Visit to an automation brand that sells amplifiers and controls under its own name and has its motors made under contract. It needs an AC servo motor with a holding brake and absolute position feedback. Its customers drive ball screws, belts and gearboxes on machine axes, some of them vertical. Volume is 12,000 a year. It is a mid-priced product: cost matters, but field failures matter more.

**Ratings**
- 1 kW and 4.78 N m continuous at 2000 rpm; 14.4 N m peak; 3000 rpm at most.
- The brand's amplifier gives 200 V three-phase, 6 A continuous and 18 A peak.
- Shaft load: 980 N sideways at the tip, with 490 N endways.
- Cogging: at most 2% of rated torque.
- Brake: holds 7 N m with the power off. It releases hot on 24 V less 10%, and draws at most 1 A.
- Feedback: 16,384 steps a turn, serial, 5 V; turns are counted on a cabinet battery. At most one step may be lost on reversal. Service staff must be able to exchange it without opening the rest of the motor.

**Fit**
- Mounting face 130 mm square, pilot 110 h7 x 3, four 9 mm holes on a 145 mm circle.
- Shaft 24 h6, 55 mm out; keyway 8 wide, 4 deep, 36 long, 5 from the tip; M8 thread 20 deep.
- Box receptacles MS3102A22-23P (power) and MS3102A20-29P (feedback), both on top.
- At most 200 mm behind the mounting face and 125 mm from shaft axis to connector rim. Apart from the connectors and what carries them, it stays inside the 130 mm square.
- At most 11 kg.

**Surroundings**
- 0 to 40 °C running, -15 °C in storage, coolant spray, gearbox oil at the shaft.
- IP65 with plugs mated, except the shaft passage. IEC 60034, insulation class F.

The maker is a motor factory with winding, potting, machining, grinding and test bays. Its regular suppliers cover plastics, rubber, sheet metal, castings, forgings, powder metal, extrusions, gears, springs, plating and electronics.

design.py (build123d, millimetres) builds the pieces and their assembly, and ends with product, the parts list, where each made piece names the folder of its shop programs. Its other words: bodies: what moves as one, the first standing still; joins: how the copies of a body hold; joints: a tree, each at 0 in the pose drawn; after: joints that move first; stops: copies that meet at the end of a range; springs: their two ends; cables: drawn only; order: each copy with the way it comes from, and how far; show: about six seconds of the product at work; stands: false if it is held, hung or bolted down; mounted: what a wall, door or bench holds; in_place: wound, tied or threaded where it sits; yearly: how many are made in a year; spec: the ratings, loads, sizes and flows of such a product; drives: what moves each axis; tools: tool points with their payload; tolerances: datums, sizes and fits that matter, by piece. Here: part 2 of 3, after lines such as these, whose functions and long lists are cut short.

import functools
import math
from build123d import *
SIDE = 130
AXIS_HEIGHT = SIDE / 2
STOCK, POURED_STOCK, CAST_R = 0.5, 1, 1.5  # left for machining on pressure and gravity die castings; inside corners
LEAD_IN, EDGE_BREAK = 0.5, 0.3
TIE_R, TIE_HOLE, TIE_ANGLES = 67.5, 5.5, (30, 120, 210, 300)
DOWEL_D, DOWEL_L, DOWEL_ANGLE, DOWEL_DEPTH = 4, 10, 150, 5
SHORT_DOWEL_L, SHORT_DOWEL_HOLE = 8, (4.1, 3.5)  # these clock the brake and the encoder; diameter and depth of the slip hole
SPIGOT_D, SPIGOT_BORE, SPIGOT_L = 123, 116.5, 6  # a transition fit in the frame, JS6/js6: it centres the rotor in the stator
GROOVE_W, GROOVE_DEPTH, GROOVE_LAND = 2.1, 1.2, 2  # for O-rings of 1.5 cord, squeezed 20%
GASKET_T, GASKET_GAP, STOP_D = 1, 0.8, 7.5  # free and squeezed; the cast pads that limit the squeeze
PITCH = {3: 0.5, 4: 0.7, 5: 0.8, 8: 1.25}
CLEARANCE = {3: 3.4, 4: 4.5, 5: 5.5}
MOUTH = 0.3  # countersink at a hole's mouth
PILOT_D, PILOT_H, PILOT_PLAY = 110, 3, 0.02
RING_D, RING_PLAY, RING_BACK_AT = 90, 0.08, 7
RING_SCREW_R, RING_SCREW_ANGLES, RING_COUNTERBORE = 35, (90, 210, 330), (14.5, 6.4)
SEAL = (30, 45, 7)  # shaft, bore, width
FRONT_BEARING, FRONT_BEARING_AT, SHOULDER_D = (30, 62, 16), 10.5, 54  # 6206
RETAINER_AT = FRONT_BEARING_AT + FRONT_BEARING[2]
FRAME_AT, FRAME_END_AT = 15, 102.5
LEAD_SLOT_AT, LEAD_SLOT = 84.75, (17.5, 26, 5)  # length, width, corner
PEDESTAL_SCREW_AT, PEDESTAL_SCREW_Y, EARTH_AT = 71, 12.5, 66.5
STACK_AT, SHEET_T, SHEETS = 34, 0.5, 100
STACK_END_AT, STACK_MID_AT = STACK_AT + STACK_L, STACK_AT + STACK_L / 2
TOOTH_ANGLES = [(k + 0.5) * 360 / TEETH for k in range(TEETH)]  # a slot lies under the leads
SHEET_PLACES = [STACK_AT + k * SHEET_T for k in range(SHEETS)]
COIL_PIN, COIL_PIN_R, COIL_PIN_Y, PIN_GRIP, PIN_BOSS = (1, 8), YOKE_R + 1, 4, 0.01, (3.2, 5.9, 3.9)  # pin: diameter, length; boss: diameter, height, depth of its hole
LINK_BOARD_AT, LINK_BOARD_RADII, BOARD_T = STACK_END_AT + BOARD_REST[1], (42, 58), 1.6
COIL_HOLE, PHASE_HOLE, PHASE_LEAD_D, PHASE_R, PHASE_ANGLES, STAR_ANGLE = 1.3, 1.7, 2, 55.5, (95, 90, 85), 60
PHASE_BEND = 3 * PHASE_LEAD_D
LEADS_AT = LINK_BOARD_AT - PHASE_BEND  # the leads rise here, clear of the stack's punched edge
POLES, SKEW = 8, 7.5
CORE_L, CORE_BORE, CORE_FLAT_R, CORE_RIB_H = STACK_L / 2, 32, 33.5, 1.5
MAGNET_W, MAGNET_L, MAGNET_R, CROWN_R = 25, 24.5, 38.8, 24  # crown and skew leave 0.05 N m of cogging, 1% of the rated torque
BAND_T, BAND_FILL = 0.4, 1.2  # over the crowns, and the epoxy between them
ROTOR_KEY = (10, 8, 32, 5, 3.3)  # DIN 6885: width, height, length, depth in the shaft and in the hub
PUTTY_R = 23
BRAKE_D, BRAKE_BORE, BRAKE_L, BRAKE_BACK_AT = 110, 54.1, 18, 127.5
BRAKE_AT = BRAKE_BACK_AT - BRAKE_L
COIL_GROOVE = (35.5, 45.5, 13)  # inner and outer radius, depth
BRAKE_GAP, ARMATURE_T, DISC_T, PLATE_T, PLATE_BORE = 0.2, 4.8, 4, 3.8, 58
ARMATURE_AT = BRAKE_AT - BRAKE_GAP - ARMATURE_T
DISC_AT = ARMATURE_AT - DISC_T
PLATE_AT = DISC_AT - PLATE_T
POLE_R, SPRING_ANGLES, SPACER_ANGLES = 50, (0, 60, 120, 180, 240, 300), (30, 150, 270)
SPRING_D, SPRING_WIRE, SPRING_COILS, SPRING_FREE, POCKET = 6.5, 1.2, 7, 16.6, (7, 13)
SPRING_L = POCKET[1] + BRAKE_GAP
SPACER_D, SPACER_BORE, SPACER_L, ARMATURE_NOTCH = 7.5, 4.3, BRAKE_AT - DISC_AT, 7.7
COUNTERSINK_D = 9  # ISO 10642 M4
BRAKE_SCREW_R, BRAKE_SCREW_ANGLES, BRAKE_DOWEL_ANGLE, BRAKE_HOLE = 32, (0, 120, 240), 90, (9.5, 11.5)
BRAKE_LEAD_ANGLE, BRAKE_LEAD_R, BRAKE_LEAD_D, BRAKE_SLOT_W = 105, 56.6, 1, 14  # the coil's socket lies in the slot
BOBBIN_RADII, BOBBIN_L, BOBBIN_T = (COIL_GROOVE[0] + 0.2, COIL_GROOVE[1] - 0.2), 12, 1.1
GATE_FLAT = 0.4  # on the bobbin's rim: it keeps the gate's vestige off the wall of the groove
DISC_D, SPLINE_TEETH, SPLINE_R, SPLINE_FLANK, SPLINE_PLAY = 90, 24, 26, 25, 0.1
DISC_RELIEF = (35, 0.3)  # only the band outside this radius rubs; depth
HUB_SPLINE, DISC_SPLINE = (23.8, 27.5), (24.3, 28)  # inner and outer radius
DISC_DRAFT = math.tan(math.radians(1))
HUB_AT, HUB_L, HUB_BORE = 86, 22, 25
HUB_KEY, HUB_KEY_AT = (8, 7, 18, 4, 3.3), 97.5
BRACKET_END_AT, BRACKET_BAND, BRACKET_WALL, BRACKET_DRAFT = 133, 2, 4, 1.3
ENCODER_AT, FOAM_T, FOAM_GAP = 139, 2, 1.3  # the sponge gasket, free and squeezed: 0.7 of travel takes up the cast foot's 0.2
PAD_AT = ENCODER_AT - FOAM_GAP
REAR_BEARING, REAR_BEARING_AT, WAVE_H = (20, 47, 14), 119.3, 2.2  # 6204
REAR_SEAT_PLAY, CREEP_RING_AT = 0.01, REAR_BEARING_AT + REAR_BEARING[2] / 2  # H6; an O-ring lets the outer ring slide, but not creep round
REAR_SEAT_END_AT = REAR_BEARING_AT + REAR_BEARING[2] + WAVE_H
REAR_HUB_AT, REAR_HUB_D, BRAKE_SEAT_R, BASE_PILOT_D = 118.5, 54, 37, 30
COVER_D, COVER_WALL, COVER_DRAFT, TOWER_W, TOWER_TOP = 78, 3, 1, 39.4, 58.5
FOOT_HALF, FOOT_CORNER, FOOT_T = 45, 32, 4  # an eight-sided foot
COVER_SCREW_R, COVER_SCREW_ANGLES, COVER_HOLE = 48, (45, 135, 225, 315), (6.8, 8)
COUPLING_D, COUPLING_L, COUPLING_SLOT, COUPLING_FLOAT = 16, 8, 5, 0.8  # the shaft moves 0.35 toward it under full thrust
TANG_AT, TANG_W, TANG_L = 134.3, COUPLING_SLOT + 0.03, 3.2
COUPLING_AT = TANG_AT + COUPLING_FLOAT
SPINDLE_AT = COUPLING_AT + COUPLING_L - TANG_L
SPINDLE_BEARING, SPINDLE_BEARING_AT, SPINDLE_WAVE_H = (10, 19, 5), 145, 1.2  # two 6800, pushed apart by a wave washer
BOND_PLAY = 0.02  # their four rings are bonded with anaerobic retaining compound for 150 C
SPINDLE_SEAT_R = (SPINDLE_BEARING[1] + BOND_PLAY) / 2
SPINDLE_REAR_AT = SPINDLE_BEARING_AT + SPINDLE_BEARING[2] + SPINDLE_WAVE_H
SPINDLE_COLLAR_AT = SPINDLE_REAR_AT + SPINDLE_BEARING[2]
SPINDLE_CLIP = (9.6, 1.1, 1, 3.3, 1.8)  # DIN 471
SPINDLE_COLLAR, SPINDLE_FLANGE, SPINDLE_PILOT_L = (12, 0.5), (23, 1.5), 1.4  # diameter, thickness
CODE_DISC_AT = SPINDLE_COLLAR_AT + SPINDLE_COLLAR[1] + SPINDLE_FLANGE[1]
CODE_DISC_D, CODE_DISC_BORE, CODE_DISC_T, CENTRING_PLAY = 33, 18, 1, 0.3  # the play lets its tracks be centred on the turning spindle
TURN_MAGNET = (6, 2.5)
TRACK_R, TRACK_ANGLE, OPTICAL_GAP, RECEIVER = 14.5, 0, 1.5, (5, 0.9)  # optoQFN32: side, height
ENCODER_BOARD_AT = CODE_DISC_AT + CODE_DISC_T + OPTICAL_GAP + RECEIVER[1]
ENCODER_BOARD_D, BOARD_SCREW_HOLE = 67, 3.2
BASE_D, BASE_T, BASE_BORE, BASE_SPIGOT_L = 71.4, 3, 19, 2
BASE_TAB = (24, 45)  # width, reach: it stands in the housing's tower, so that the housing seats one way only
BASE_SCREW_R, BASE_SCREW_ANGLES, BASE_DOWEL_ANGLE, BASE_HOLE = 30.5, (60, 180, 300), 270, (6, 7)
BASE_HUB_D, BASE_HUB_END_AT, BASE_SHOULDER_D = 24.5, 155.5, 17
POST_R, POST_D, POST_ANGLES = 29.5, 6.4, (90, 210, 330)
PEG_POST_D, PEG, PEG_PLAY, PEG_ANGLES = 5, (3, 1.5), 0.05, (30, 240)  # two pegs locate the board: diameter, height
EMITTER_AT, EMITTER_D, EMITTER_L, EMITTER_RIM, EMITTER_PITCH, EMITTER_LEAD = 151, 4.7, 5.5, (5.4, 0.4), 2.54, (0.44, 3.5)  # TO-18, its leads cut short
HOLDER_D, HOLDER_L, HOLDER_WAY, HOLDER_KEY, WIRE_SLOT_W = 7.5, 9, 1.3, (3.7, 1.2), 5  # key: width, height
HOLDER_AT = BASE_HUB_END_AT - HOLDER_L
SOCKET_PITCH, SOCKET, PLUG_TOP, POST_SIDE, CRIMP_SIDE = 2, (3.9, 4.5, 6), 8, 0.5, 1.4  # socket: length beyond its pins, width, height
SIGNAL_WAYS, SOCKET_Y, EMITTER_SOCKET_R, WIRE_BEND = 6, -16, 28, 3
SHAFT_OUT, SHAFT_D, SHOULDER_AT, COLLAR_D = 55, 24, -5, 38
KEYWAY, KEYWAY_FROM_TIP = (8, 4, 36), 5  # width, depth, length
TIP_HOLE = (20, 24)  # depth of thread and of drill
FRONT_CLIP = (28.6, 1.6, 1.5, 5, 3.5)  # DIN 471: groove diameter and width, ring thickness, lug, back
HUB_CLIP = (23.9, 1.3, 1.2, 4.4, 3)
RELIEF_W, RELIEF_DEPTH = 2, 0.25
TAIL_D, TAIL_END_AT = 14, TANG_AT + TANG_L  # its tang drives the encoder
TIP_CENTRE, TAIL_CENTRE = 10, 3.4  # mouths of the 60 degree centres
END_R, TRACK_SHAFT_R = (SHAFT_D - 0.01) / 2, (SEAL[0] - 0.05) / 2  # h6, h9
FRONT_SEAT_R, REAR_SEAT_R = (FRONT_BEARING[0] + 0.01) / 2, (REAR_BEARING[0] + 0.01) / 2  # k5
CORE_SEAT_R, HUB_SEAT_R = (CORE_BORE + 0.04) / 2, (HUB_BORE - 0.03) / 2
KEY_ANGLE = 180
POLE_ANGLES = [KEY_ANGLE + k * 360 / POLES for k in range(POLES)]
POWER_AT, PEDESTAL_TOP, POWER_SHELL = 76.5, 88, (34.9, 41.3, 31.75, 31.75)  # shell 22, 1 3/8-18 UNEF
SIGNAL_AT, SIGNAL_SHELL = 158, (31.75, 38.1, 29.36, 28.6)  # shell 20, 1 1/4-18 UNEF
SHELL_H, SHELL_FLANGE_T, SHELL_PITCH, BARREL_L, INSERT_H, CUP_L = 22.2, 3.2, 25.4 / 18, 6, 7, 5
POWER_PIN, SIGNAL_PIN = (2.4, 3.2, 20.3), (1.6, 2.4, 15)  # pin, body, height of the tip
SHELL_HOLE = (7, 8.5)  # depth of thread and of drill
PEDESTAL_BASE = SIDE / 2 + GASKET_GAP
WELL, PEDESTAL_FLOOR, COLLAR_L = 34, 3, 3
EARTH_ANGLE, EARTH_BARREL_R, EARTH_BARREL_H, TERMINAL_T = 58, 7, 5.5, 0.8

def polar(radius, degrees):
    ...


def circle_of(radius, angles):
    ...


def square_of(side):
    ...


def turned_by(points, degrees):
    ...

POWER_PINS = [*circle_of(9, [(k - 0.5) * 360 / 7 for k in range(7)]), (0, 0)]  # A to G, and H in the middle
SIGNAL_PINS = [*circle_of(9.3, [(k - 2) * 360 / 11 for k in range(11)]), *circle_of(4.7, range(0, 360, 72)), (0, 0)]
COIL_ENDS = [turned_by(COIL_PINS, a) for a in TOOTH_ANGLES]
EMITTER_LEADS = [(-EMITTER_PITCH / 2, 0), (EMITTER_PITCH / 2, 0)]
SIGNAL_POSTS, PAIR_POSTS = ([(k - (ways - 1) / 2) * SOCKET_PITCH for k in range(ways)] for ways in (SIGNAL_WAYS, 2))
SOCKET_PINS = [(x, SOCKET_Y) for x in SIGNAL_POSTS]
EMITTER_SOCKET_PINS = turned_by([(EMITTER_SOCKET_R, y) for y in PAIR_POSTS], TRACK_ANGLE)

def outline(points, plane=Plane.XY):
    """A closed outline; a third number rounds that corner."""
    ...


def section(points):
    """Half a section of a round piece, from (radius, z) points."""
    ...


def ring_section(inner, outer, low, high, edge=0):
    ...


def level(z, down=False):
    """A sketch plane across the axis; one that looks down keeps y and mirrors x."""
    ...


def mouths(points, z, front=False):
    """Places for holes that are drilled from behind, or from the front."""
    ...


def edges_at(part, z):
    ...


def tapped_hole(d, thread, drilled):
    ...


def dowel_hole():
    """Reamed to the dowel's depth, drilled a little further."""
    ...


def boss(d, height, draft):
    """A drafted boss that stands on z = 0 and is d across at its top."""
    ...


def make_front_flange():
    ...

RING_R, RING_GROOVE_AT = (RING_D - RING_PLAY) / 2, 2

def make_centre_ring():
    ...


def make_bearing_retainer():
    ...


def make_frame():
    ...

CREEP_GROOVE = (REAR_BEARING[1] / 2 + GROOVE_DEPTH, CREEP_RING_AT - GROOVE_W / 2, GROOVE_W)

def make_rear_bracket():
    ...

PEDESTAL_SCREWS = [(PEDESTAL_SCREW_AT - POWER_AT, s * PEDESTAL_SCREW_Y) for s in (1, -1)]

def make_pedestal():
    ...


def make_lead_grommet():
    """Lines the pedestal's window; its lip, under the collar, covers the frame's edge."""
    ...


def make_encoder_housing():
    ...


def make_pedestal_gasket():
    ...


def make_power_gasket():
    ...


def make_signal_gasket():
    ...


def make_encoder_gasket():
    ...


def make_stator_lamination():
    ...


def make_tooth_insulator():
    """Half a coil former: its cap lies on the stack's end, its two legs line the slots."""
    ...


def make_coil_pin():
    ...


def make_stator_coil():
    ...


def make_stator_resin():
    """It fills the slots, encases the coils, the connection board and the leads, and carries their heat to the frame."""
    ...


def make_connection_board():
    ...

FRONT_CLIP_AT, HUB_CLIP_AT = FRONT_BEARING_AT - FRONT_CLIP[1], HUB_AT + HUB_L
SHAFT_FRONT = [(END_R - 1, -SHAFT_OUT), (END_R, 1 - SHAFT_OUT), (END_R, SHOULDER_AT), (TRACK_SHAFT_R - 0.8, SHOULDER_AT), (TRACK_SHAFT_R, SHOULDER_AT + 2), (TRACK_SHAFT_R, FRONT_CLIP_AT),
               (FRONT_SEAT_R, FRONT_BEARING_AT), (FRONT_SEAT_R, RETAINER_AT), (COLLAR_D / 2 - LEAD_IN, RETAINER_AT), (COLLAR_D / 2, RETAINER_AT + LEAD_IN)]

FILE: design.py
SHAFT_REAR = [(TAIL_D / 2 - LEAD_IN, TAIL_END_AT), (TAIL_D / 2, TAIL_END_AT - LEAD_IN), (TAIL_D / 2, TANG_AT), (REAR_SEAT_R - LEAD_IN, TANG_AT),
              (REAR_SEAT_R, TANG_AT - LEAD_IN), (REAR_SEAT_R, REAR_BEARING_AT), (HUB_SEAT_R - MOUTH, REAR_BEARING_AT), (HUB_SEAT_R, REAR_BEARING_AT - MOUTH), (HUB_SEAT_R, HUB_AT),
              (CORE_SEAT_R - LEAD_IN, HUB_AT), (CORE_SEAT_R, HUB_AT - 1.5), (CORE_SEAT_R, STACK_AT), (COLLAR_D / 2 - LEAD_IN, STACK_AT), (COLLAR_D / 2, STACK_AT - LEAD_IN)]
# grinding reliefs and circlip grooves: root radius, station, width
FRONT_GROOVES = [(END_R - RELIEF_DEPTH, SHOULDER_AT - RELIEF_W, RELIEF_W), (FRONT_CLIP[0] / 2, FRONT_CLIP_AT, FRONT_CLIP[1]), (FRONT_SEAT_R - RELIEF_DEPTH, RETAINER_AT - RELIEF_W, RELIEF_W)]
REAR_GROOVES = [(REAR_SEAT_R - RELIEF_DEPTH, REAR_BEARING_AT, RELIEF_W), (HUB_CLIP[0] / 2, HUB_CLIP_AT, HUB_CLIP[1]),
                (HUB_SEAT_R - RELIEF_DEPTH, HUB_AT, RELIEF_W), (CORE_SEAT_R - RELIEF_DEPTH, STACK_AT, RELIEF_W)]
# keyways: radius of the floor, station of the middle, length, width
KEYWAYS = [(SHAFT_D / 2 - KEYWAY[1], KEYWAY_FROM_TIP - SHAFT_OUT + KEYWAY[2] / 2, KEYWAY[2], KEYWAY[0]),
           (CORE_BORE / 2 - ROTOR_KEY[3], STACK_MID_AT, ROTOR_KEY[2], ROTOR_KEY[0]),
           (HUB_BORE / 2 - HUB_KEY[3], HUB_KEY_AT, HUB_KEY[2], HUB_KEY[0])]


def keyway_plane(floor, station):
    return Plane((floor, 0, station), x_dir=(0, 0, 1), z_dir=(1, 0, 0))


def make_shaft():
    with BuildPart() as shaft:
        revolve(section([(0, -SHAFT_OUT), *SHAFT_FRONT, *SHAFT_REAR[::-1], (0, TAIL_END_AT)]), Axis.Z)
        for root, station, width in FRONT_GROOVES + REAR_GROOVES:
            revolve(ring_section(root, COLLAR_D, station, station + width), Axis.Z, mode=Mode.SUBTRACT)
        for floor, station, length, width in KEYWAYS:
            with BuildSketch(keyway_plane(floor, station)):
                SlotOverall(length, width)
            extrude(amount=10, mode=Mode.SUBTRACT)
        with Locations([(0, s * (TANG_W + TAIL_D) / 2, TANG_AT) for s in (1, -1)]):
            Box(2 * TAIL_D, TAIL_D, TANG_L, align=(Align.CENTER, Align.CENTER, Align.MIN), mode=Mode.SUBTRACT)
        with Locations(mouths([(0, 0)], -SHAFT_OUT, front=True)):
            add(tapped_hole(8, *TIP_HOLE), mode=Mode.SUBTRACT)
            add(centre_hole(TIP_CENTRE), mode=Mode.SUBTRACT)
        with Locations(mouths([(0, 0)], TAIL_END_AT)):
            add(centre_hole(TAIL_CENTRE), mode=Mode.SUBTRACT)
    return shaft.part


def centre_hole(mouth):
    r = mouth / 2
    with BuildPart() as cone:
        revolve(section([(0, 0), (r, 0), (0, -r * math.sqrt(3))]), Axis.Z)
    return cone.part


def keyed_bore(d, key, stock=0):
    with BuildSketch() as bore:
        Circle(d / 2 - stock)
        RectangleRounded(d / 2 + key[4], key[0], 0.3, align=(Align.MIN, Align.CENTER))
    return bore.sketch


def bore_chamfer(d):
    """The lead-in at a pressed bore's mouth; before grinding it ends in a flat."""
    with BuildPart() as cone:
        revolve(section([(0, 0), (d / 2 + LEAD_IN, 0), (d / 2, -LEAD_IN), (0, -LEAD_IN)]), Axis.Z)
    return cone.part


def rotor_core_sketch():
    """Eight flats with ribs between, half the skew off the keyway: turning the second core over gives the other half."""
    half, rib = MAGNET_W / 2 + 0.1, CORE_FLAT_R + CORE_RIB_H
    seat = [(rib, -half - CORE_RIB_H / 2), (CORE_FLAT_R, -half), (CORE_FLAT_R, half), (rib, half + CORE_RIB_H / 2)]
    return outline([p for k in range(POLES) for p in turned_by(seat, SKEW / 2 + k * 360 / POLES)])


def make_rotor_core(stock=0):
    with BuildPart() as core:
        extrude(rotor_core_sketch(), amount=CORE_L)
        extrude(keyed_bore(CORE_BORE, ROTOR_KEY, stock), amount=CORE_L, mode=Mode.SUBTRACT)
        with Locations(mouths([(0, 0)], 0, front=True) + mouths([(0, 0)], CORE_L)):
            add(bore_chamfer(CORE_BORE), mode=Mode.SUBTRACT)
    return core.part


def make_magnet():
    with BuildPart() as magnet:
        with BuildSketch():
            with Locations((MAGNET_R - CROWN_R, 0)):
                Circle(CROWN_R)
            with Locations((CORE_FLAT_R, 0)):
                Rectangle(10, MAGNET_W, align=(Align.MIN, Align.CENTER), mode=Mode.INTERSECT)
        extrude(amount=MAGNET_L)
    return magnet.part


def make_magnet_band():
    with BuildPart() as band:
        revolve(ring_section(MAGNET_R - BAND_FILL, MAGNET_R + BAND_T, -MAGNET_L, MAGNET_L), Axis.Z)
        with Locations([Rot(0, 0, a + way * SKEW / 2) * Rot(90 + way * 90, 0, 0) for a in POLE_ANGLES for way in (1, -1)]):
            add(make_magnet(), mode=Mode.SUBTRACT)
    return band.part


def make_balance_weight():
    with BuildPart() as putty:
        with BuildSketch():
            SlotOverall(12, 5, rotation=90)
        extrude(amount=1.5)
        fillet(putty.faces().sort_by(Axis.Z)[-1].edges(), 1)
    return putty.part


# ---------------------------------------------------------------- brake


def magnet_body_compact(stock=0):
    inner, outer, depth = COIL_GROOVE
    bore, rim = BRAKE_BORE / 2, BRAKE_D / 2
    with BuildPart() as body:
        points = [(bore - stock, -stock), (inner, -stock), (inner, depth), (outer, depth), (outer, -stock), (rim, -stock), (rim, BRAKE_L + stock), (bore + LEAD_IN + stock, BRAKE_L + stock), (bore, BRAKE_L - LEAD_IN)]
        revolve(section(points + [(bore - stock, BRAKE_L - LEAD_IN)] * (stock > 0)), Axis.Z)
    return body.part


def make_magnet_body():
    with BuildPart() as body:
        add(magnet_body_compact())
        with Locations(circle_of(POLE_R, SPRING_ANGLES)):
            Hole(POCKET[0] / 2, POCKET[1])
        with Locations(mouths(circle_of(POLE_R, SPACER_ANGLES), 0, front=True) + mouths(circle_of(BRAKE_SCREW_R, BRAKE_SCREW_ANGLES), BRAKE_L)):
            add(tapped_hole(4, *BRAKE_HOLE), mode=Mode.SUBTRACT)
        with Locations(mouths([polar(BRAKE_SCREW_R, BRAKE_DOWEL_ANGLE)], BRAKE_L)):
            add(dowel_hole(), mode=Mode.SUBTRACT)
        with PolarLocations(POLE_R, 1, BRAKE_LEAD_ANGLE):
            Box(16, BRAKE_SLOT_W, 2 * COIL_GROOVE[2], mode=Mode.SUBTRACT)
    return body.part


BOBBIN_CONE = 0.3  # the flanges thin toward their rims, for draft


def make_brake_bobbin():
    (inner, outer), root = BOBBIN_RADII, BOBBIN_T + BOBBIN_CONE
    with BuildPart() as bobbin:
        points = [(inner, 0), (outer, 0), (outer, BOBBIN_T), (inner + BOBBIN_T + 0.1, root, 0.4), (inner + BOBBIN_T + 0.1, BOBBIN_L - root, 0.4), (outer, BOBBIN_L - BOBBIN_T), (outer, BOBBIN_L), (inner + 0.15, BOBBIN_L)]
        revolve(section(points), Axis.Z)
        split(bisect_by=Plane.XZ.offset(GATE_FLAT - outer))
    return bobbin.part


BRAKE_COIL_R = BOBBIN_RADII[1] - 0.3


def make_brake_coil():
    with BuildPart() as coil:
        revolve(ring_section(BOBBIN_RADII[0] + BOBBIN_T + 0.1, BRAKE_COIL_R, BOBBIN_T + BOBBIN_CONE, BOBBIN_L - BOBBIN_T - BOBBIN_CONE, 0.4), Axis.Z)
    return coil.part


def make_brake_potting():
    inner, outer, depth = COIL_GROOVE
    with BuildPart() as potting:
        revolve(ring_section(inner, outer, 0.2, depth - BOBBIN_L), Axis.Z)
    return potting.part


def make_brake_spring():
    with BuildPart() as spring:
        revolve(ring_section(SPRING_D / 2 - SPRING_WIRE, SPRING_D / 2, 0, SPRING_L), Axis.Z)
    return spring.part


def make_brake_spacer(stock=0):
    with BuildPart() as spacer:
        revolve(ring_section(SPACER_BORE / 2, SPACER_D / 2, -stock, SPACER_L + stock), Axis.Z)
    return spacer.part


def make_armature():
    with BuildPart() as armature:
        with BuildSketch() as blank:
            Circle(BRAKE_D / 2)
            with PolarLocations(POLE_R + 5, len(SPACER_ANGLES), SPACER_ANGLES[0]):  # it slides on the spacers, which take its torque
                SlotCenterToCenter(10, ARMATURE_NOTCH, mode=Mode.SUBTRACT)
            fillet([v for v in blank.vertices() if abs(math.hypot(v.X, v.Y) - BRAKE_D / 2) < 0.01 and abs(v.Y) > 1], 1.5)
            Circle(PLATE_BORE / 2, mode=Mode.SUBTRACT)
        extrude(amount=ARMATURE_T)
    return armature.part


def make_brake_plate():
    with BuildPart() as plate:
        revolve(ring_section(PLATE_BORE / 2, BRAKE_D / 2, 0, PLATE_T), Axis.Z)
        with Locations(mouths(circle_of(POLE_R, SPACER_ANGLES), 0, front=True)):
            CounterSinkHole(CLEARANCE[4] / 2, COUNTERSINK_D / 2, PLATE_T, 90)
    return plate.part


def spline_points(radii, play):
    """Straight-flanked teeth, half a pitch thick at SPLINE_R."""
    half, slope = math.pi * SPLINE_R / SPLINE_TEETH / 2 + play / 2, math.tan(math.radians(SPLINE_FLANK))
    flank = [(r, half + (SPLINE_R - r) * slope) for r in radii]
    tooth = [(r, -w) for r, w in flank] + flank[::-1]
    return [p for k in range(SPLINE_TEETH) for p in turned_by(tooth, k * 360 / SPLINE_TEETH)]


def make_friction_disc(stock=0):
    band, depth = DISC_RELIEF
    with BuildPart() as disc:
        with Locations((0, 0, -stock)):
            add(boss(DISC_D - 0.2, DISC_T + 2 * stock, 1))
        ends = [outline(spline_points([r + z * DISC_DRAFT for r in DISC_SPLINE], SPLINE_PLAY + 2 * z * DISC_DRAFT), level(z)) for z in (-stock, DISC_T + stock)]
        loft(ends, ruled=True, mode=Mode.SUBTRACT)
        for face, way in ((0, 1), (DISC_T, -1)):
            revolve(section([(0, face - way * stock), (band + stock, face - way * stock), (band - depth, face + way * depth), (0, face + way * depth)]), Axis.Z, mode=Mode.SUBTRACT)
    return disc.part


def make_brake_hub(stock=0):
    with BuildPart() as hub:
        extrude(outline(spline_points(HUB_SPLINE, 0)), amount=HUB_L)
        tip = HUB_SPLINE[1] + 0.1  # the teeth lead into the friction disc
        revolve(section([(tip - 1.9, HUB_L), (tip - 0.4, HUB_L - 0.8), (tip, HUB_L - 0.8), (tip, HUB_L)]), Axis.Z, mode=Mode.SUBTRACT)
        extrude(keyed_bore(HUB_BORE, HUB_KEY, stock), amount=HUB_L, mode=Mode.SUBTRACT)
        with Locations(mouths([(0, 0)], 0, front=True)):
            add(bore_chamfer(HUB_BORE), mode=Mode.SUBTRACT)
    return hub.part


# ---------------------------------------------------------------- encoder


@functools.cache
def encoder_base_casting():
    top, nose, pilot, seat = PAD_AT + BASE_T, PAD_AT - BASE_SPIGOT_L - STOCK, BASE_PILOT_D / 2, SPINDLE_BEARING[1] / 2
    shoulder, step = BASE_SHOULDER_D / 2 - STOCK, SPINDLE_BEARING_AT - SPINDLE_CLIP[1] - STOCK
    with BuildPart() as casting:
        with BuildSketch(level(PAD_AT - STOCK)) as plate:
            Circle(BASE_D / 2)
            Rectangle(*BASE_TAB, align=(Align.CENTER, Align.MIN))
            fillet([v for v in plate.vertices() if v.Y > BASE_D / 4], 3)
        extrude(amount=BASE_T + STOCK, taper=3)
        revolve(section([(0, nose), (pilot + 0.4, nose), (pilot + 0.6, PAD_AT - STOCK, 0.8), (pilot + 3, PAD_AT - STOCK), (pilot + 3, PAD_AT), (0, PAD_AT)]), Axis.Z)
        with Locations([(x, y, top) for x, y in circle_of(POST_R, POST_ANGLES)]):
            add(boss(POST_D, ENCODER_BOARD_AT + STOCK - top, 1.5))
        with Locations([(x, y, top) for x, y in circle_of(POST_R, PEG_ANGLES)]):
            add(boss(PEG_POST_D, ENCODER_BOARD_AT + PEG[1] - top, 1.5))
        with Locations((0, 0, top)):
            add(boss(BASE_HUB_D, BASE_HUB_END_AT - top, 1.5))
        with Locations((*polar(TRACK_R, TRACK_ANGLE), top)):
            add(boss(HOLDER_D + 4, BASE_HUB_END_AT - top, 1.5))
        with BuildSketch(level(BASE_HUB_END_AT, down=True)):  # the emitter's wires leave by this slot
            with PolarLocations(TRACK_R + 4, 1, 180 - TRACK_ANGLE):
                SlotCenterToCenter(9, WIRE_SLOT_W)
        extrude(amount=BASE_HUB_END_AT - top, taper=3, mode=Mode.SUBTRACT)
        room = [(0, nose), (BASE_BORE / 2 + 0.4, nose), (BASE_BORE / 2, step, 0.8), (shoulder, step), (shoulder - 0.15, SPINDLE_BEARING_AT + STOCK)]
        revolve(section(room + [(seat - STOCK - 0.5, SPINDLE_BEARING_AT + STOCK), (seat - STOCK, BASE_HUB_END_AT), (0, BASE_HUB_END_AT)]), Axis.Z, mode=Mode.SUBTRACT)
    return casting.part


BASE_PILOT_R = (BASE_PILOT_D - 0.05) / 2
BASE_PILOT = [(BASE_PILOT_R - MOUTH, PAD_AT - BASE_SPIGOT_L), (BASE_PILOT_R, PAD_AT - BASE_SPIGOT_L + MOUTH), (BASE_PILOT_R, PAD_AT)]


def make_encoder_base():
    seat = SPINDLE_SEAT_R
    with BuildPart() as base:
        add(encoder_base_casting())
        revolve(section([(0, PAD_AT - BASE_SPIGOT_L), *BASE_PILOT, (BASE_D, PAD_AT), (BASE_D, BRACKET_END_AT), (0, BRACKET_END_AT)]), Axis.Z, mode=Mode.SUBTRACT)
        bore = [(seat + MOUTH, BASE_HUB_END_AT), (seat, BASE_HUB_END_AT - MOUTH), (seat, SPINDLE_BEARING_AT), (BASE_SHOULDER_D / 2, SPINDLE_BEARING_AT), (BASE_SHOULDER_D / 2, PAD_AT)]
        revolve(section([(0, BASE_HUB_END_AT), *bore, (0, PAD_AT)]), Axis.Z, mode=Mode.SUBTRACT)
        with BuildSketch(level(ENCODER_BOARD_AT)):
            Circle(BASE_D / 2)
            with Locations(circle_of(POST_R, PEG_ANGLES)):
                Circle(PEG[0] / 2, mode=Mode.SUBTRACT)
        extrude(amount=PEG[1], mode=Mode.SUBTRACT)
        chamfer(edges_at(base, ENCODER_BOARD_AT + PEG[1]), MOUTH)
        with Locations(mouths(circle_of(POST_R, POST_ANGLES), ENCODER_BOARD_AT)):
            add(tapped_hole(3, *SHELL_HOLE), mode=Mode.SUBTRACT)
        with Locations(mouths(circle_of(BASE_SCREW_R, BASE_SCREW_ANGLES), PAD_AT + BASE_T)):
            Hole(CLEARANCE[3] / 2, BASE_T)
        with Locations(mouths([polar(BASE_SCREW_R, BASE_DOWEL_ANGLE)], PAD_AT + BASE_T)):
            Hole(SHORT_DOWEL_HOLE[0] / 2, BASE_T)
        with Locations(mouths([polar(TRACK_R, TRACK_ANGLE)], BASE_HUB_END_AT)):
            Hole(HOLDER_D / 2, HOLDER_L)
    return base.part


SPINDLE_R, SPINDLE_PILOT_R, SPINDLE_END_AT = (SPINDLE_BEARING[0] - BOND_PLAY) / 2, (CODE_DISC_BORE - CENTRING_PLAY) / 2, CODE_DISC_AT + SPINDLE_PILOT_L  # the journal is 9.98 across, for the bond
SPINDLE_FLANGE_AT, MAGNET_POCKET_D = CODE_DISC_AT - SPINDLE_FLANGE[1], TURN_MAGNET[0] + 0.1
SPINDLE_FRONT = [(SPINDLE_R - LEAD_IN, SPINDLE_AT), (SPINDLE_R, SPINDLE_AT + LEAD_IN), (SPINDLE_R, SPINDLE_COLLAR_AT), (SPINDLE_COLLAR[0] / 2, SPINDLE_COLLAR_AT),
                 (SPINDLE_COLLAR[0] / 2, SPINDLE_FLANGE_AT), (SPINDLE_FLANGE[0] / 2, SPINDLE_FLANGE_AT)]
SPINDLE_REAR = [(SPINDLE_PILOT_R - MOUTH, SPINDLE_END_AT), (SPINDLE_PILOT_R, SPINDLE_END_AT - MOUTH), (SPINDLE_PILOT_R, CODE_DISC_AT), (SPINDLE_FLANGE[0] / 2, CODE_DISC_AT)]
SPINDLE_GROOVE = (SPINDLE_CLIP[0] / 2, SPINDLE_BEARING_AT - SPINDLE_CLIP[2], SPINDLE_CLIP[1])


def make_encoder_spindle():
    root, station, width = SPINDLE_GROOVE
    with BuildPart() as spindle:
        revolve(section([(0, SPINDLE_AT), *SPINDLE_FRONT, *SPINDLE_REAR[::-1], (0, SPINDLE_END_AT)]), Axis.Z)
        revolve(ring_section(root, SPINDLE_FLANGE[0], station, station + width), Axis.Z, mode=Mode.SUBTRACT)
        with Locations([(s * (TANG_W + TAIL_D) / 2, 0, SPINDLE_AT) for s in (1, -1)]):
            Box(TAIL_D, TAIL_D, TANG_L, align=(Align.CENTER, Align.CENTER, Align.MIN), mode=Mode.SUBTRACT)
        with Locations(mouths([(0, 0)], SPINDLE_END_AT)):
            Hole(MAGNET_POCKET_D / 2, TURN_MAGNET[1])
    return spindle.part

def make_coupling_disc():
    """Its slots pinch the tangs a little, so it slides without backlash while cold, on a film of PFPE grease."""
    half = COUPLING_SLOT / 2
    slot = [(half + LEAD_IN, 0), (half, LEAD_IN), (half, TANG_L)]
    slot += [(-x, z) for x, z in slot[::-1]]
    with BuildPart() as disc:
        Cylinder(COUPLING_D / 2, COUPLING_L, align=(Align.CENTER, Align.CENTER, Align.MIN))
        extrude(outline(slot, Plane.YZ), amount=COUPLING_D, both=True, mode=Mode.SUBTRACT)
        extrude(section([(x, COUPLING_L - z) for x, z in slot]), amount=COUPLING_D, both=True, mode=Mode.SUBTRACT)
    return disc.part


def make_code_disc():
    with BuildPart() as disc:
        revolve(ring_section(CODE_DISC_BORE / 2, CODE_DISC_D / 2, 0, CODE_DISC_T), Axis.Z)
    return disc.part


def make_turn_magnet():
    with BuildPart() as magnet:
        Cylinder(TURN_MAGNET[0] / 2, TURN_MAGNET[1], align=(Align.CENTER, Align.CENTER, Align.MIN))
        chamfer(magnet.edges().filter_by(GeomType.CIRCLE), 0.15)
    return magnet.part


def make_emitter_holder():
    """It keeps the can, its leads and their splices off the base; its key stands in the wires' slot."""
    floor, pocket = EMITTER_AT - HOLDER_AT, EMITTER_RIM[0] / 2 + 0.05
    with BuildPart() as holder:
        with BuildSketch(level(HOLDER_L, down=True)):
            Circle(HOLDER_D / 2 - 0.02)
            RectangleRounded(HOLDER_D / 2 + HOLDER_KEY[1], HOLDER_KEY[0], 0.5, align=(Align.MAX, Align.CENTER))
        extrude(amount=HOLDER_L, taper=0.5)
        revolve(section([(0, floor), (pocket - 0.04, floor), (pocket, HOLDER_L), (0, HOLDER_L)]), Axis.Z, mode=Mode.SUBTRACT)
        with Locations(mouths(EMITTER_LEADS, floor)):
            Hole(HOLDER_WAY / 2, floor)
    return holder.part


def make_emitter():
    r = EMITTER_D / 2
    with BuildPart() as emitter:
        revolve(section([(0, 0), (EMITTER_RIM[0] / 2, 0), (EMITTER_RIM[0] / 2, EMITTER_RIM[1]), (r, EMITTER_RIM[1]), (r, EMITTER_L, 1.8), (0, EMITTER_L)]), Axis.Z)
        with Locations(EMITTER_LEADS):
            Cylinder(EMITTER_LEAD[0] / 2, EMITTER_LEAD[1], align=(Align.CENTER, Align.CENTER, Align.MAX))
    return emitter.part


def make_photodiode_array():
    with BuildPart() as receiver:
        Box(RECEIVER[0], RECEIVER[0], RECEIVER[1], align=(Align.CENTER, Align.CENTER, Align.MIN))
    return receiver.part


def encoder_board_sketch():
    """A key reaches the base's three screws through its notches, so the encoder comes off in one."""
    with BuildSketch() as sketch:
        Circle(ENCODER_BOARD_D / 2)
        with PolarLocations(BASE_SCREW_R + 3, len(BASE_SCREW_ANGLES), BASE_SCREW_ANGLES[0]):
            SlotCenterToCenter(6, 6, mode=Mode.SUBTRACT)
    return sketch.sketch


def make_encoder_board():
    with BuildPart() as board:
        extrude(encoder_board_sketch(), amount=BOARD_T)
        with Locations(circle_of(POST_R, POST_ANGLES)):
            Hole(BOARD_SCREW_HOLE / 2, BOARD_T)
        with Locations(circle_of(POST_R, PEG_ANGLES)):
            Hole((PEG[0] + PEG_PLAY) / 2, BOARD_T)
        with Locations(EMITTER_SOCKET_PINS + SOCKET_PINS):
            Hole(0.4, BOARD_T)
    return board.part


def socket(posts):
    length, width, height = posts[-1] - posts[0] + SOCKET[0], *SOCKET[1:]
    with BuildPart() as part:
        Box(length, width, height, align=(Align.CENTER, Align.CENTER, Align.MIN))
        with Locations((0, 0, 1.5)):
            Box(length - 1.2, width - 1.2, height, align=(Align.CENTER, Align.CENTER, Align.MIN), mode=Mode.SUBTRACT)
            Box(length / 3, width, height, align=(Align.CENTER, Align.MIN, Align.MIN), mode=Mode.SUBTRACT)  # the key
        with Locations([(x, 0) for x in posts]):
            Box(POST_SIDE, POST_SIDE, 2 * height, mode=Mode.SUBTRACT)
    return part.part


def socket_post(tail):
    with BuildPart() as post:
        Box(POST_SIDE, POST_SIDE, tail, align=(Align.CENTER, Align.CENTER, Align.MAX))
        Box(POST_SIDE, POST_SIDE, SOCKET[2] - 1, align=(Align.CENTER, Align.CENTER, Align.MIN))
    return post.part


def plug_contact():
    with BuildPart() as crimp:
        with Locations((0, 0, 1.5)):
            Box(CRIMP_SIDE, CRIMP_SIDE, PLUG_TOP - 1.5, align=(Align.CENTER, Align.CENTER, Align.MIN))
        Box(POST_SIDE, POST_SIDE, SOCKET[2] - 0.5, align=(Align.CENTER, Align.CENTER, Align.MIN), mode=Mode.SUBTRACT)
    return crimp.part


def plug(posts):
    length, width, height = posts[-1] - posts[0] + SOCKET[0], *SOCKET[1:]
    with BuildPart() as part:
        with Locations((0, 0, 1.5)):
            Box(length - 1.2, width - 1.16, height - 1.5, align=(Align.CENTER, Align.CENTER, Align.MIN))
            Box(length / 3 - 0.2, width / 2, height - 1.5, align=(Align.CENTER, Align.MIN, Align.MIN))
        with Locations((0, 0, height)):
            Box(length, width, PLUG_TOP - height, align=(Align.CENTER, Align.CENTER, Align.MIN))
        with Locations([(x, 0) for x in posts]):
            Box(CRIMP_SIDE, CRIMP_SIDE, 2 * PLUG_TOP, mode=Mode.SUBTRACT)
    return part.part


# ---------------------------------------------------------------- bought parts


def receptacle(shell, pins, pin):
    # the shell and the insulating insert that holds the contacts are one solid
    thread, side, pitch, rear = shell
    crest, root, bore, barrel = thread / 2, thread / 2 - 0.8, thread / 2 - 2.3, rear / 2
    starts = [SHELL_FLANGE_T + 0.2 + k * SHELL_PITCH for k in range(12)]  # the thread as rings
    ridges = [p for z in starts for p in ((root, z), (crest, z + 0.5), (crest, z + 0.7), (root, z + 1.2))]
    with BuildPart() as part:
        with BuildSketch():
            RectangleRounded(side, side, 3.5)
            with Locations(square_of(pitch)):
                Circle(1.6, mode=Mode.SUBTRACT)
        extrude(amount=SHELL_FLANGE_T)
        points = [(0, -BARREL_L), (barrel, -BARREL_L), (barrel, 0), (root, 0), *ridges, (root, SHELL_H - 0.4), (root - 0.4, SHELL_H), (bore, SHELL_H), (bore, INSERT_H), (0, INSERT_H)]
        revolve(section(points), Axis.Z)
        with Locations((0, bore, INSERT_H)):  # the polarising key
            Box(2, 2.4, SHELL_H - INSERT_H - 1, align=(Align.CENTER, Align.CENTER, Align.MIN))
        with Locations(pins):
            Hole(pin[1] / 2 - 0.005, INSERT_H)
    return part.part


def contact(pin):
    d, body, tip = pin
    end = -BARREL_L - CUP_L
    with BuildPart() as part:
        points = [(0, end + 3), (body / 2 - 0.4, end + 3), (body / 2 - 0.4, end), (body / 2, end), (body / 2, INSERT_H), (d / 2, INSERT_H), (d / 2, tip, d / 2 - 0.1), (0, tip)]
        revolve(section(points), Axis.Z)
    return part.part


def make_power_receptacle():
    return receptacle(POWER_SHELL, POWER_PINS, POWER_PIN)


def make_signal_receptacle():
    return receptacle(SIGNAL_SHELL, SIGNAL_PINS, SIGNAL_PIN)


def make_power_contact():
    return contact(POWER_PIN)


def make_signal_contact():
    return contact(SIGNAL_PIN)


def make_earth_terminal():
    with BuildPart() as terminal:
        with BuildSketch():
            Circle(4)
            Rectangle(EARTH_BARREL_R, 3, align=(Align.MIN, Align.CENTER))
            Circle(2.15, mode=Mode.SUBTRACT)
        extrude(amount=TERMINAL_T)
        with Locations((EARTH_BARREL_R, 0, 0)):
            Cylinder(1.6, EARTH_BARREL_H, align=(Align.CENTER, Align.CENTER, Align.MIN))
    return terminal.part


def screw(d, length, head, washers=()):
    """ISO 4762 "cap", ISO 7045 "pan" or ISO 10642 "flat", with captive washers (outside, thickness) under its head."""
    stack = sum(thick for _, thick in washers)
    tip = stack - length
    points, z = [(0, tip), (0.385 * d, tip), (d / 2, tip + 0.12 * d)], 0
    if head == "flat":
        points, top = points + [(d / 2, -0.62 * d), (1.12 * d, 0)], 0
    else:
        points.append((d / 2, 0))
        for outside, thick in washers:
            points += [(outside / 2, z), (outside / 2, z + thick - 0.15), (outside / 2 - 0.5, z + thick)]
            z += thick
        r = {"cap": {3: 2.75, 4: 3.5, 5: 4.25}, "pan": {3: 2.8, 4: 4}}[head][d]
        top = stack + (d if head == "cap" else {3: 2.4, 4: 3.1}[d])
        points += [(r, stack), (r, top - 0.1 * d), (r - 0.1 * d, top)] if head == "cap" else [(r, stack), (r, top, 0.45 * d)]
    with BuildPart() as part:
        revolve(section(points + [(0, top)]), Axis.Z)
        with BuildSketch(level(top, down=True)):
            if head == "pan":
                Rectangle(d, 0.22 * d)
                Rectangle(0.22 * d, d)
            else:
                RegularPolygon({3: 2.5, 4: 3, 5: 4}[d] / 2 - 0.25 * (head == "flat"), 6, major_radius=False)
        extrude(amount=(0.44 if head == "flat" else 0.55) * d, mode=Mode.SUBTRACT)
    return part.part


# name: thread, length, head, captive washers
SCREWS = {
    "Retainer screw": (5, 30, "cap", [(14, 1.2)]),
    "Tie bolt": (5, 130, "cap", [(8.8, 1.6)]),
    "Pedestal screw": (4, 10, "cap", [(7.2, 0.8)]),
    "Earth screw": (4, 6, "pan", [(8.2, 0.8)]),
    "Power receptacle screw": (3, 12, "pan", [(7, 1.1), (5.9, 0.9)]),
    "Signal receptacle screw": (3, 10, "pan", [(5.9, 0.7)]),
    "Brake plate screw": (4, 20, "flat", []),
    "Brake screw": (4, 12, "cap", []),
    "Cover screw": (4, 12, "cap", [(8, 0.8), (7.2, 0.8)]),
    "Base screw": (3, 8, "cap", []),
    "Board screw": (3, 6, "pan", []),
}


def bearing_ring(size, inner):
    bore, outside, width = size
    split_r, pitch_r, ball_r = bore / 2 + 0.16 * (outside - bore), (bore + outside) / 4, 0.145 * (outside - bore)
    with BuildPart() as ring:
        with Locations((0, 0, width / 2)):
            race = Torus(pitch_r, ball_r + 0.01 * inner, mode=Mode.PRIVATE)
        if inner:
            revolve(ring_section(bore / 2, split_r, 0, width), Axis.Z)
        else:  # with its balls, cage and seals
            land = outside / 2 - 0.16 * (outside - bore)
            points = [(split_r + 0.05, 0.3), (land, 0.3), (land, 0), (outside / 2, 0), (outside / 2, width), (land, width), (land, width - 0.3), (split_r + 0.05, width - 0.3)]
            revolve(section(points), Axis.Z)
        add(race, mode=Mode.SUBTRACT if inner else Mode.ADD)
    return ring.part


def make_oil_seal():
    r, h, w = SEAL[0] / 2 - 0.1, (SEAL[1] - SEAL[0]) / 2 + 0.1, SEAL[2]
    case = [(0.93, 0), (1, 0.1), (1, 0.9), (0.93, 1), (0.76, 1), (0.72, 0.95), (0.72, 0.28)]
    lip = [(0.3, 0.28), (0.25, 0.42), (0.3, 0.56), (0.3, 0.76), (0.36, 0.8), (0.36, 0.88), (0.3, 0.95), (0.23, 0.95), (0, 0.72), (0.205, 0.28), (0.22, 0)]
    with BuildPart() as seal:
        with BuildSketch(Plane.XZ):
            add(outline([(r + a * h, b * w) for a, b in case] + [(r + a * w, b * w) for a, b in lip]))
            with Locations((r + 0.34 * w, 0.66 * w)):
                Circle(0.07 * w)  # the garter spring
        revolve(axis=Axis.Z)
    return seal.part


def o_ring(seat, cord=1.5):
    """As it lies, stretched a little, between its groove's floor and the bore."""
    with BuildPart() as ring:
        Torus((seat - GROOVE_DEPTH) / 2, cord / 2)
    return ring.part


def wave_washer(outside, inside, thick, height):
    wave = (height - thick) / 2
    rims = [Edge.make_spline([(*polar(d / 2, a), wave + wave * math.cos(math.radians(3 * a))) for a in range(0, 360, 10)], periodic=True) for d in (inside, outside)]
    with BuildPart() as washer:
        extrude(Face.make_surface_from_curves(*rims), amount=thick, dir=(0, 0, 1))
    return washer.part


def circlip(size, gap=4.2, wide=4, hole=2):
    groove, _, thick, lug, back = size
    inner, across = groove / 2, gap / 2 + wide / 2
    with BuildPart() as ring:
        with BuildSketch() as flat:
            with Locations((0, 0.2 * back)):
                Circle(inner + 0.8 * back)
            with Locations((-across, -0.6 * inner), (across, -0.6 * inner)):
                Rectangle(wide, inner + lug, align=(Align.CENTER, Align.MAX))
            Circle(inner + lug, mode=Mode.INTERSECT)
            Circle(inner, mode=Mode.SUBTRACT)
            Rectangle(gap, inner + 2 * lug, align=(Align.CENTER, Align.MAX), mode=Mode.SUBTRACT)
            fillet(flat.vertices(), 0.15 * back)
            down = math.sqrt((inner + lug - hole) ** 2 - across**2)
            with Locations((-across, -down), (across, -down)):
                Circle(hole / 2, mode=Mode.SUBTRACT)
        extrude(amount=thick)
    return ring.part


def parallel_key(size):
    with BuildPart() as key:
        with BuildSketch():
            SlotOverall(size[2], size[0])
        extrude(amount=size[1])
        chamfer(key.faces().sort_by(Axis.Z)[0].edges() + key.faces().sort_by(Axis.Z)[-1].edges(), 0.4)
    return key.part


def make_dowel(length=DOWEL_L):
    with BuildPart() as dowel:
        Cylinder(DOWEL_D / 2, length, align=(Align.CENTER, Align.CENTER, Align.MIN))
        chamfer(dowel.edges().filter_by(GeomType.CIRCLE), 0.4)
    return dowel.part


# ---------------------------------------------------------------- assembly

SHAFT_AXIS = Location(Plane((0, 0, AXIS_HEIGHT), x_dir=(0, 1, 0), z_dir=(1, 0, 0)))


def at(station=0, radius=0, angle=0, forward=False):
    """A place on or beside the shaft; forward turns the piece end for end."""
    return SHAFT_AXIS * Rot(0, 0, angle) * Pos(radius, 0, station) * Rot(180 if forward else 0, 0, 0)


def above(station, height, offset=(0, 0)):
    """A place over the shaft, upright."""
    return Location((station + offset[0], offset[1], AXIS_HEIGHT + height))


POWER_SEAT, SIGNAL_SEAT = PEDESTAL_TOP + GASKET_GAP, TOWER_TOP + GASKET_GAP
SQUEEZE = (GASKET_T - GASKET_GAP) / 2
O_RING_MID = GROOVE_LAND + GROOVE_W / 2
BRAKE_SOCKET_AT, COIL_PIN_AT = BRAKE_AT + COIL_GROOVE[2] - SOCKET[1] / 2, STACK_END_AT + PIN_BOSS[1] - PIN_BOSS[2]
SIGNAL_SOCKET = at(ENCODER_BOARD_AT + BOARD_T) * Pos(0, SOCKET_Y)
EMITTER_SOCKET = at(ENCODER_BOARD_AT, EMITTER_SOCKET_R, TRACK_ANGLE, True) * Rot(0, 0, 90)
BRAKE_SOCKET = at(BRAKE_SOCKET_AT, COIL_GROOVE[1], BRAKE_LEAD_ANGLE) * Rot(0, 90, 0) * Rot(0, 0, 90)

if __name__ == "__main__":
    screws = {name: screw(*size) for name, size in SCREWS.items()}
    lamination, insulator, coil = make_stator_lamination(), make_tooth_insulator(), make_stator_coil()
    core, magnet, weight = make_rotor_core(), make_magnet(), make_balance_weight()
    spring, spacer, dowel, frame_ring = make_brake_spring(), make_brake_spacer(), make_dowel(), o_ring(SPIGOT_D)
    power_contact, signal_contact, post, crimp = make_power_contact(), make_signal_contact(), socket_post(3), plug_contact()
    coil_pin, short_dowel, pair_socket, pair_plug = make_coil_pin(), make_dowel(SHORT_DOWEL_L), socket(PAIR_POSTS), plug(PAIR_POSTS)
    spindle_inner, spindle_outer, brake_post = bearing_ring(SPINDLE_BEARING, True), bearing_ring(SPINDLE_BEARING, False), socket_post(COIL_GROOVE[1] - BRAKE_COIL_R)
    assembly = Compound(children=[
        at() * make_frame(),  # Frame-1
        at() * make_front_flange(),  # Front flange-1
        at() * make_centre_ring(),  # Centre ring-1
        at(RETAINER_AT) * make_bearing_retainer(),  # Bearing retainer-1
        at() * make_rear_bracket(),  # Rear bracket-1
        above(POWER_AT, PEDESTAL_BASE) * make_pedestal(),  # Pedestal-1
        at() * make_encoder_housing(),  # Encoder housing-1
        *[at(z, 0, TOOTH_ANGLES[0]) * lamination for z in SHEET_PLACES],  # Stator lamination
        *[at(STACK_AT, 0, a, True) * insulator for a in TOOTH_ANGLES],  # Tooth insulator
        *[at(STACK_END_AT, 0, a) * insulator for a in TOOTH_ANGLES],  # Tooth insulator
        *[at(STACK_MID_AT, 0, a) * coil for a in TOOTH_ANGLES],  # Stator coil
        *[at(COIL_PIN_AT) * Pos(*p) * coil_pin for pair in COIL_ENDS for p in pair],  # Coil pin
        at() * make_stator_resin(),  # Stator resin-1
        at(LINK_BOARD_AT) * make_connection_board(),  # Connection board-1
        at(0, 0, KEY_ANGLE) * make_shaft(),  # Shaft-1
        at(0, 0, KEY_ANGLE) * keyway_plane(*KEYWAYS[1][:2]).location * parallel_key(ROTOR_KEY),  # Rotor key-1
        at(STACK_AT, 0, KEY_ANGLE) * core,  # Rotor core-1
        at(STACK_END_AT, 0, KEY_ANGLE, True) * core,  # Rotor core-2
        *[at(STACK_MID_AT, 0, a + SKEW / 2, True) * magnet for a in POLE_ANGLES],  # Magnet
        *[at(STACK_MID_AT, 0, a - SKEW / 2) * magnet for a in POLE_ANGLES],  # Magnet
        at(STACK_MID_AT) * make_magnet_band(),  # Magnet band-1
        at(STACK_AT, PUTTY_R, KEY_ANGLE, True) * weight,  # Balance weight-1
        at(STACK_END_AT, PUTTY_R, KEY_ANGLE) * weight,  # Balance weight-2
        at(FRONT_BEARING_AT) * bearing_ring(FRONT_BEARING, True),  # Front bearing inner-1
        at(FRONT_BEARING_AT) * bearing_ring(FRONT_BEARING, False),  # Front bearing outer-1
        at(FRONT_BEARING_AT - FRONT_CLIP[2]) * circlip(FRONT_CLIP),  # Bearing circlip-1
        at(REAR_BEARING_AT) * bearing_ring(REAR_BEARING, True),  # Rear bearing inner-1
        at(REAR_BEARING_AT) * bearing_ring(REAR_BEARING, False),  # Rear bearing outer-1
        at(REAR_SEAT_END_AT - WAVE_H) * wave_washer(46.6, 39.2, 0.6, WAVE_H),  # Wave washer-1
        at(CREEP_RING_AT) * o_ring(2 * CREEP_GROOVE[0]),  # Creep O-ring-1
        at(SEAL[2] - PILOT_H + 0.3, forward=True) * make_oil_seal(),  # Oil seal-1
        at(RING_GROOVE_AT + GROOVE_W / 2) * o_ring(RING_D),  # Centre O-ring-1
        at(FRAME_AT + O_RING_MID) * frame_ring,  # Frame O-ring-1
        at(FRAME_END_AT - O_RING_MID) * frame_ring,  # Frame O-ring-2
        at(FRAME_AT - DOWEL_DEPTH, TIE_R, DOWEL_ANGLE) * dowel,  # Dowel-1
        at(FRAME_END_AT + DOWEL_DEPTH, TIE_R, DOWEL_ANGLE, True) * dowel,  # Dowel-2
        *[at(RING_COUNTERBORE[1] - PILOT_H, RING_SCREW_R, a, True) * screws["Retainer screw"] for a in RING_SCREW_ANGLES],  # Retainer screw
        *[at(BRACKET_END_AT, TIE_R, a) * screws["Tie bolt"] for a in TIE_ANGLES],  # Tie bolt
        at(0, 0, KEY_ANGLE) * keyway_plane(*KEYWAYS[2][:2]).location * parallel_key(HUB_KEY),  # Hub key-1
        at(HUB_AT, 0, KEY_ANGLE) * make_brake_hub(),  # Brake hub-1
        at(HUB_CLIP_AT) * circlip(HUB_CLIP),  # Hub circlip-1
        at(BRAKE_AT) * make_magnet_body(),  # Magnet body-1
        at(BRAKE_AT + COIL_GROOVE[2], forward=True) * make_brake_bobbin(),  # Brake bobbin-1
        at(BRAKE_AT + COIL_GROOVE[2], forward=True) * make_brake_coil(),  # Brake coil-1
        at(BRAKE_AT) * make_brake_potting(),  # Brake potting-1
        BRAKE_SOCKET * pair_socket,  # Brake socket-1
        BRAKE_SOCKET * pair_plug,  # Brake plug-1
        *[BRAKE_SOCKET * Pos(x, 0) * brake_post for x in PAIR_POSTS],  # Brake post
        *[BRAKE_SOCKET * Pos(x, 0) * crimp for x in PAIR_POSTS],  # Brake contact
        at(BRAKE_BACK_AT - DOWEL_DEPTH, BRAKE_SCREW_R, BRAKE_DOWEL_ANGLE) * short_dowel,  # Short dowel-1
        at(PAD_AT - DOWEL_DEPTH, BASE_SCREW_R, BASE_DOWEL_ANGLE) * short_dowel,  # Short dowel-2
        *[at(BRAKE_AT - BRAKE_GAP, POLE_R, a) * spring for a in SPRING_ANGLES],  # Brake spring
        *[at(DISC_AT, POLE_R, a) * spacer for a in SPACER_ANGLES],  # Brake spacer
        at(ARMATURE_AT) * make_armature(),  # Armature-1
        at(ARMATURE_AT, 0, KEY_ANGLE, True) * make_friction_disc(),  # Friction disc-1
        at(PLATE_AT) * make_brake_plate(),  # Brake plate-1
        *[at(PLATE_AT, POLE_R, a, True) * screws["Brake plate screw"] for a in SPACER_ANGLES],  # Brake plate screw
        *[at(BRACKET_END_AT, BRAKE_SCREW_R, a) * screws["Brake screw"] for a in BRAKE_SCREW_ANGLES],  # Brake screw
        at() * make_encoder_base(),  # Encoder base-1
        *[at(PAD_AT + BASE_T, BASE_SCREW_R, a) * screws["Base screw"] for a in BASE_SCREW_ANGLES],  # Base screw
        at(COUPLING_AT, 0, KEY_ANGLE) * make_coupling_disc(),  # Coupling disc-1
        at(0, 0, KEY_ANGLE) * make_encoder_spindle(),  # Encoder spindle-1
        *[at(z) * spindle_inner for z in (SPINDLE_BEARING_AT, SPINDLE_REAR_AT)],  # Spindle bearing inner
        *[at(z) * spindle_outer for z in (SPINDLE_BEARING_AT, SPINDLE_REAR_AT)],  # Spindle bearing outer
        at(SPINDLE_REAR_AT - SPINDLE_WAVE_H) * wave_washer(18.7, 16, 0.2, SPINDLE_WAVE_H),  # Spindle wave washer-1
        at(SPINDLE_GROOVE[1]) * circlip(SPINDLE_CLIP, 2, 2.6, 1.5),  # Spindle circlip-1
        at(CODE_DISC_AT) * make_code_disc(),  # Code disc-1
        at(SPINDLE_END_AT, forward=True) * make_turn_magnet(),  # Turn magnet-1
        at(HOLDER_AT, TRACK_R, TRACK_ANGLE) * make_emitter_holder(),  # Emitter holder-1
        at(EMITTER_AT, TRACK_R, TRACK_ANGLE) * make_emitter(),  # Emitter-1
        at(ENCODER_BOARD_AT, TRACK_R, TRACK_ANGLE, True) * make_photodiode_array(),  # Photodiode array-1
        at(ENCODER_BOARD_AT) * make_encoder_board(),  # Encoder board-1
        *[at(ENCODER_BOARD_AT + BOARD_T, POST_R, a) * screws["Board screw"] for a in POST_ANGLES],  # Board screw
        SIGNAL_SOCKET * socket(SIGNAL_POSTS),  # Board socket-1
        SIGNAL_SOCKET * plug(SIGNAL_POSTS),  # Board plug-1
        *[SIGNAL_SOCKET * Pos(x, 0) * post for x in SIGNAL_POSTS],  # Socket post
        *[SIGNAL_SOCKET * Pos(x, 0) * crimp for x in SIGNAL_POSTS],  # Plug contact
        EMITTER_SOCKET * pair_socket,  # Emitter socket-1
        EMITTER_SOCKET * pair_plug,  # Emitter plug-1
        *[EMITTER_SOCKET * Pos(x, 0) * post for x in PAIR_POSTS],  # Emitter post
        *[EMITTER_SOCKET * Pos(x, 0) * crimp for x in PAIR_POSTS],  # Emitter contact
        at(PAD_AT - (FOAM_T - FOAM_GAP) / 2) * make_encoder_gasket(),  # Encoder gasket-1
        *[at(ENCODER_AT + FOOT_T, COVER_SCREW_R, a) * screws["Cover screw"] for a in COVER_SCREW_ANGLES],  # Cover screw
        above(POWER_AT, SIDE / 2 - SQUEEZE) * make_pedestal_gasket(),  # Pedestal gasket-1
        above(LEAD_SLOT_AT, PEDESTAL_BASE - COLLAR_L) * make_lead_grommet(),  # Lead grommet-1
        *[above(POWER_AT, PEDESTAL_BASE + PEDESTAL_FLOOR, p) * screws["Pedestal screw"] for p in PEDESTAL_SCREWS],  # Pedestal screw
        above(EARTH_AT, SIDE / 2) * Rot(0, 0, EARTH_ANGLE) * make_earth_terminal(),  # Earth terminal-1
        above(EARTH_AT, SIDE / 2 + TERMINAL_T) * screws["Earth screw"],  # Earth screw-1
        above(POWER_AT, PEDESTAL_TOP - SQUEEZE) * make_power_gasket(),  # Power gasket-1
        above(POWER_AT, POWER_SEAT) * make_power_receptacle(),  # Power receptacle-1
        *[above(POWER_AT, POWER_SEAT, p) * power_contact for p in POWER_PINS],  # Power contact
        *[above(POWER_AT, POWER_SEAT + SHELL_FLANGE_T, p) * screws["Power receptacle screw"] for p in square_of(POWER_SHELL[2])],  # Power receptacle screw
        above(SIGNAL_AT, TOWER_TOP - SQUEEZE) * make_signal_gasket(),  # Signal gasket-1
        above(SIGNAL_AT, SIGNAL_SEAT) * make_signal_receptacle(),  # Signal receptacle-1
        *[above(SIGNAL_AT, SIGNAL_SEAT, p) * signal_contact for p in SIGNAL_PINS],  # Signal contact
        *[above(SIGNAL_AT, SIGNAL_SEAT + SHELL_FLANGE_T, p) * screws["Signal receptacle screw"] for p in square_of(SIGNAL_SHELL[2])],  # Signal receptacle screw
    ])


# ---------------------------------------------------------------- product

BACK, FRONT, UP, DOWN = [1, 0, 0], [-1, 0, 0], [0, 0, 1], [0, 0, -1]
BLACK_PAINT = "#242426 paint"
JOINT_FACE_R, RUN_TRUE = (SPIGOT_D + SIDE) / 4, 0.02  # the middle of the joint faces; the zone that a seat's axis lies in
TANG_BAND = 0.009  # each flat, either way
POWER_UNIT = "box receptacle MS3102A22-23P, 8 pins, 500 V, 23 A"
SIGNAL_UNIT = "box receptacle MS3102A20-29P, 17 pins, 500 V, 13 A"
HEADER_UNIT = "shrouded header connector, 2 mm pitch, 6 ways, 3 A, for 150 C"
PLUG_UNIT = "keyed plug connector with crimp contacts, 2 mm pitch, 6 ways, 3 A, for 150 C"
PAIR_HEADER_UNIT = "shrouded header connector, 2 mm pitch, 2 ways, 3 A, for 150 C"
PAIR_PLUG_UNIT = "keyed plug connector with crimp contacts, 2 mm pitch, 2 ways, 3 A, for 150 C"


def copies(name, first, last=None):
    return [f"{name}-{k}" for k in (range(first, last + 1) if last else range(1, first + 1))]


def point(station, radius=0, angle=0, across=0):
    ((y, z),) = turned_by([(radius, across)], angle)
    return [station, y, AXIS_HEIGHT + z]


def cup(station, seat, pin):
    return ["housing", [station + pin[0], pin[1], AXIS_HEIGHT + seat - BARREL_L - CUP_L], UP]


def made(material, finish, **more):
    return {"material": material, "finish": finish, **more}


def bought(name, material, finish, grams, **more):
    return {"bought": name, "material": material, "finish": finish, "grams": grams, **more}


def with_washers(name, text, finish, grams):
    d, length, _, washers = SCREWS[name]
    thread = {"male": True, "d": d, "pitch": PITCH[d], "from": [0, 0, 0], "to": [0, 0, sum(t for _, t in washers) - length]}
    return bought(text, "steel", finish, grams, threads=[thread])


def spigot_tolerances(face, way, seat_r, seat_stations):
    """An end shield seats on its joint face and its spigot; the bearing's seat is bored in the same chucking."""
    lands = [[SPIGOT_D / 2, 0, face + way * z] for z in (GROOVE_LAND / 2, SPIGOT_L - 2 * LEAD_IN)]
    seats = [{"at": [seat_r, 0, z], "size": "H6", "position": RUN_TRUE} for z in seat_stations]
    return {"datums": [[JOINT_FACE_R, 0, face], lands[0]], "features": [{"at": land, "size": "js6"} for land in lands] + seats}


def put(names, way, travel):
    return {"put": [names] if isinstance(names, str) else names, "from": way, "travel": travel}


def outward(angle):
    return [0, *polar(1, angle)]


def phase_lead(angle, pin, colour):
    start = point(LINK_BOARD_AT, PHASE_R, angle)
    slot = [LEADS_AT, start[1], start[2] + PHASE_BEND]
    return {"d": PHASE_LEAD_D, "finish": f"{colour} plastic", "through": [["housing", start, FRONT], ["housing", slot, UP], cup(POWER_AT, POWER_SEAT, pin)]}
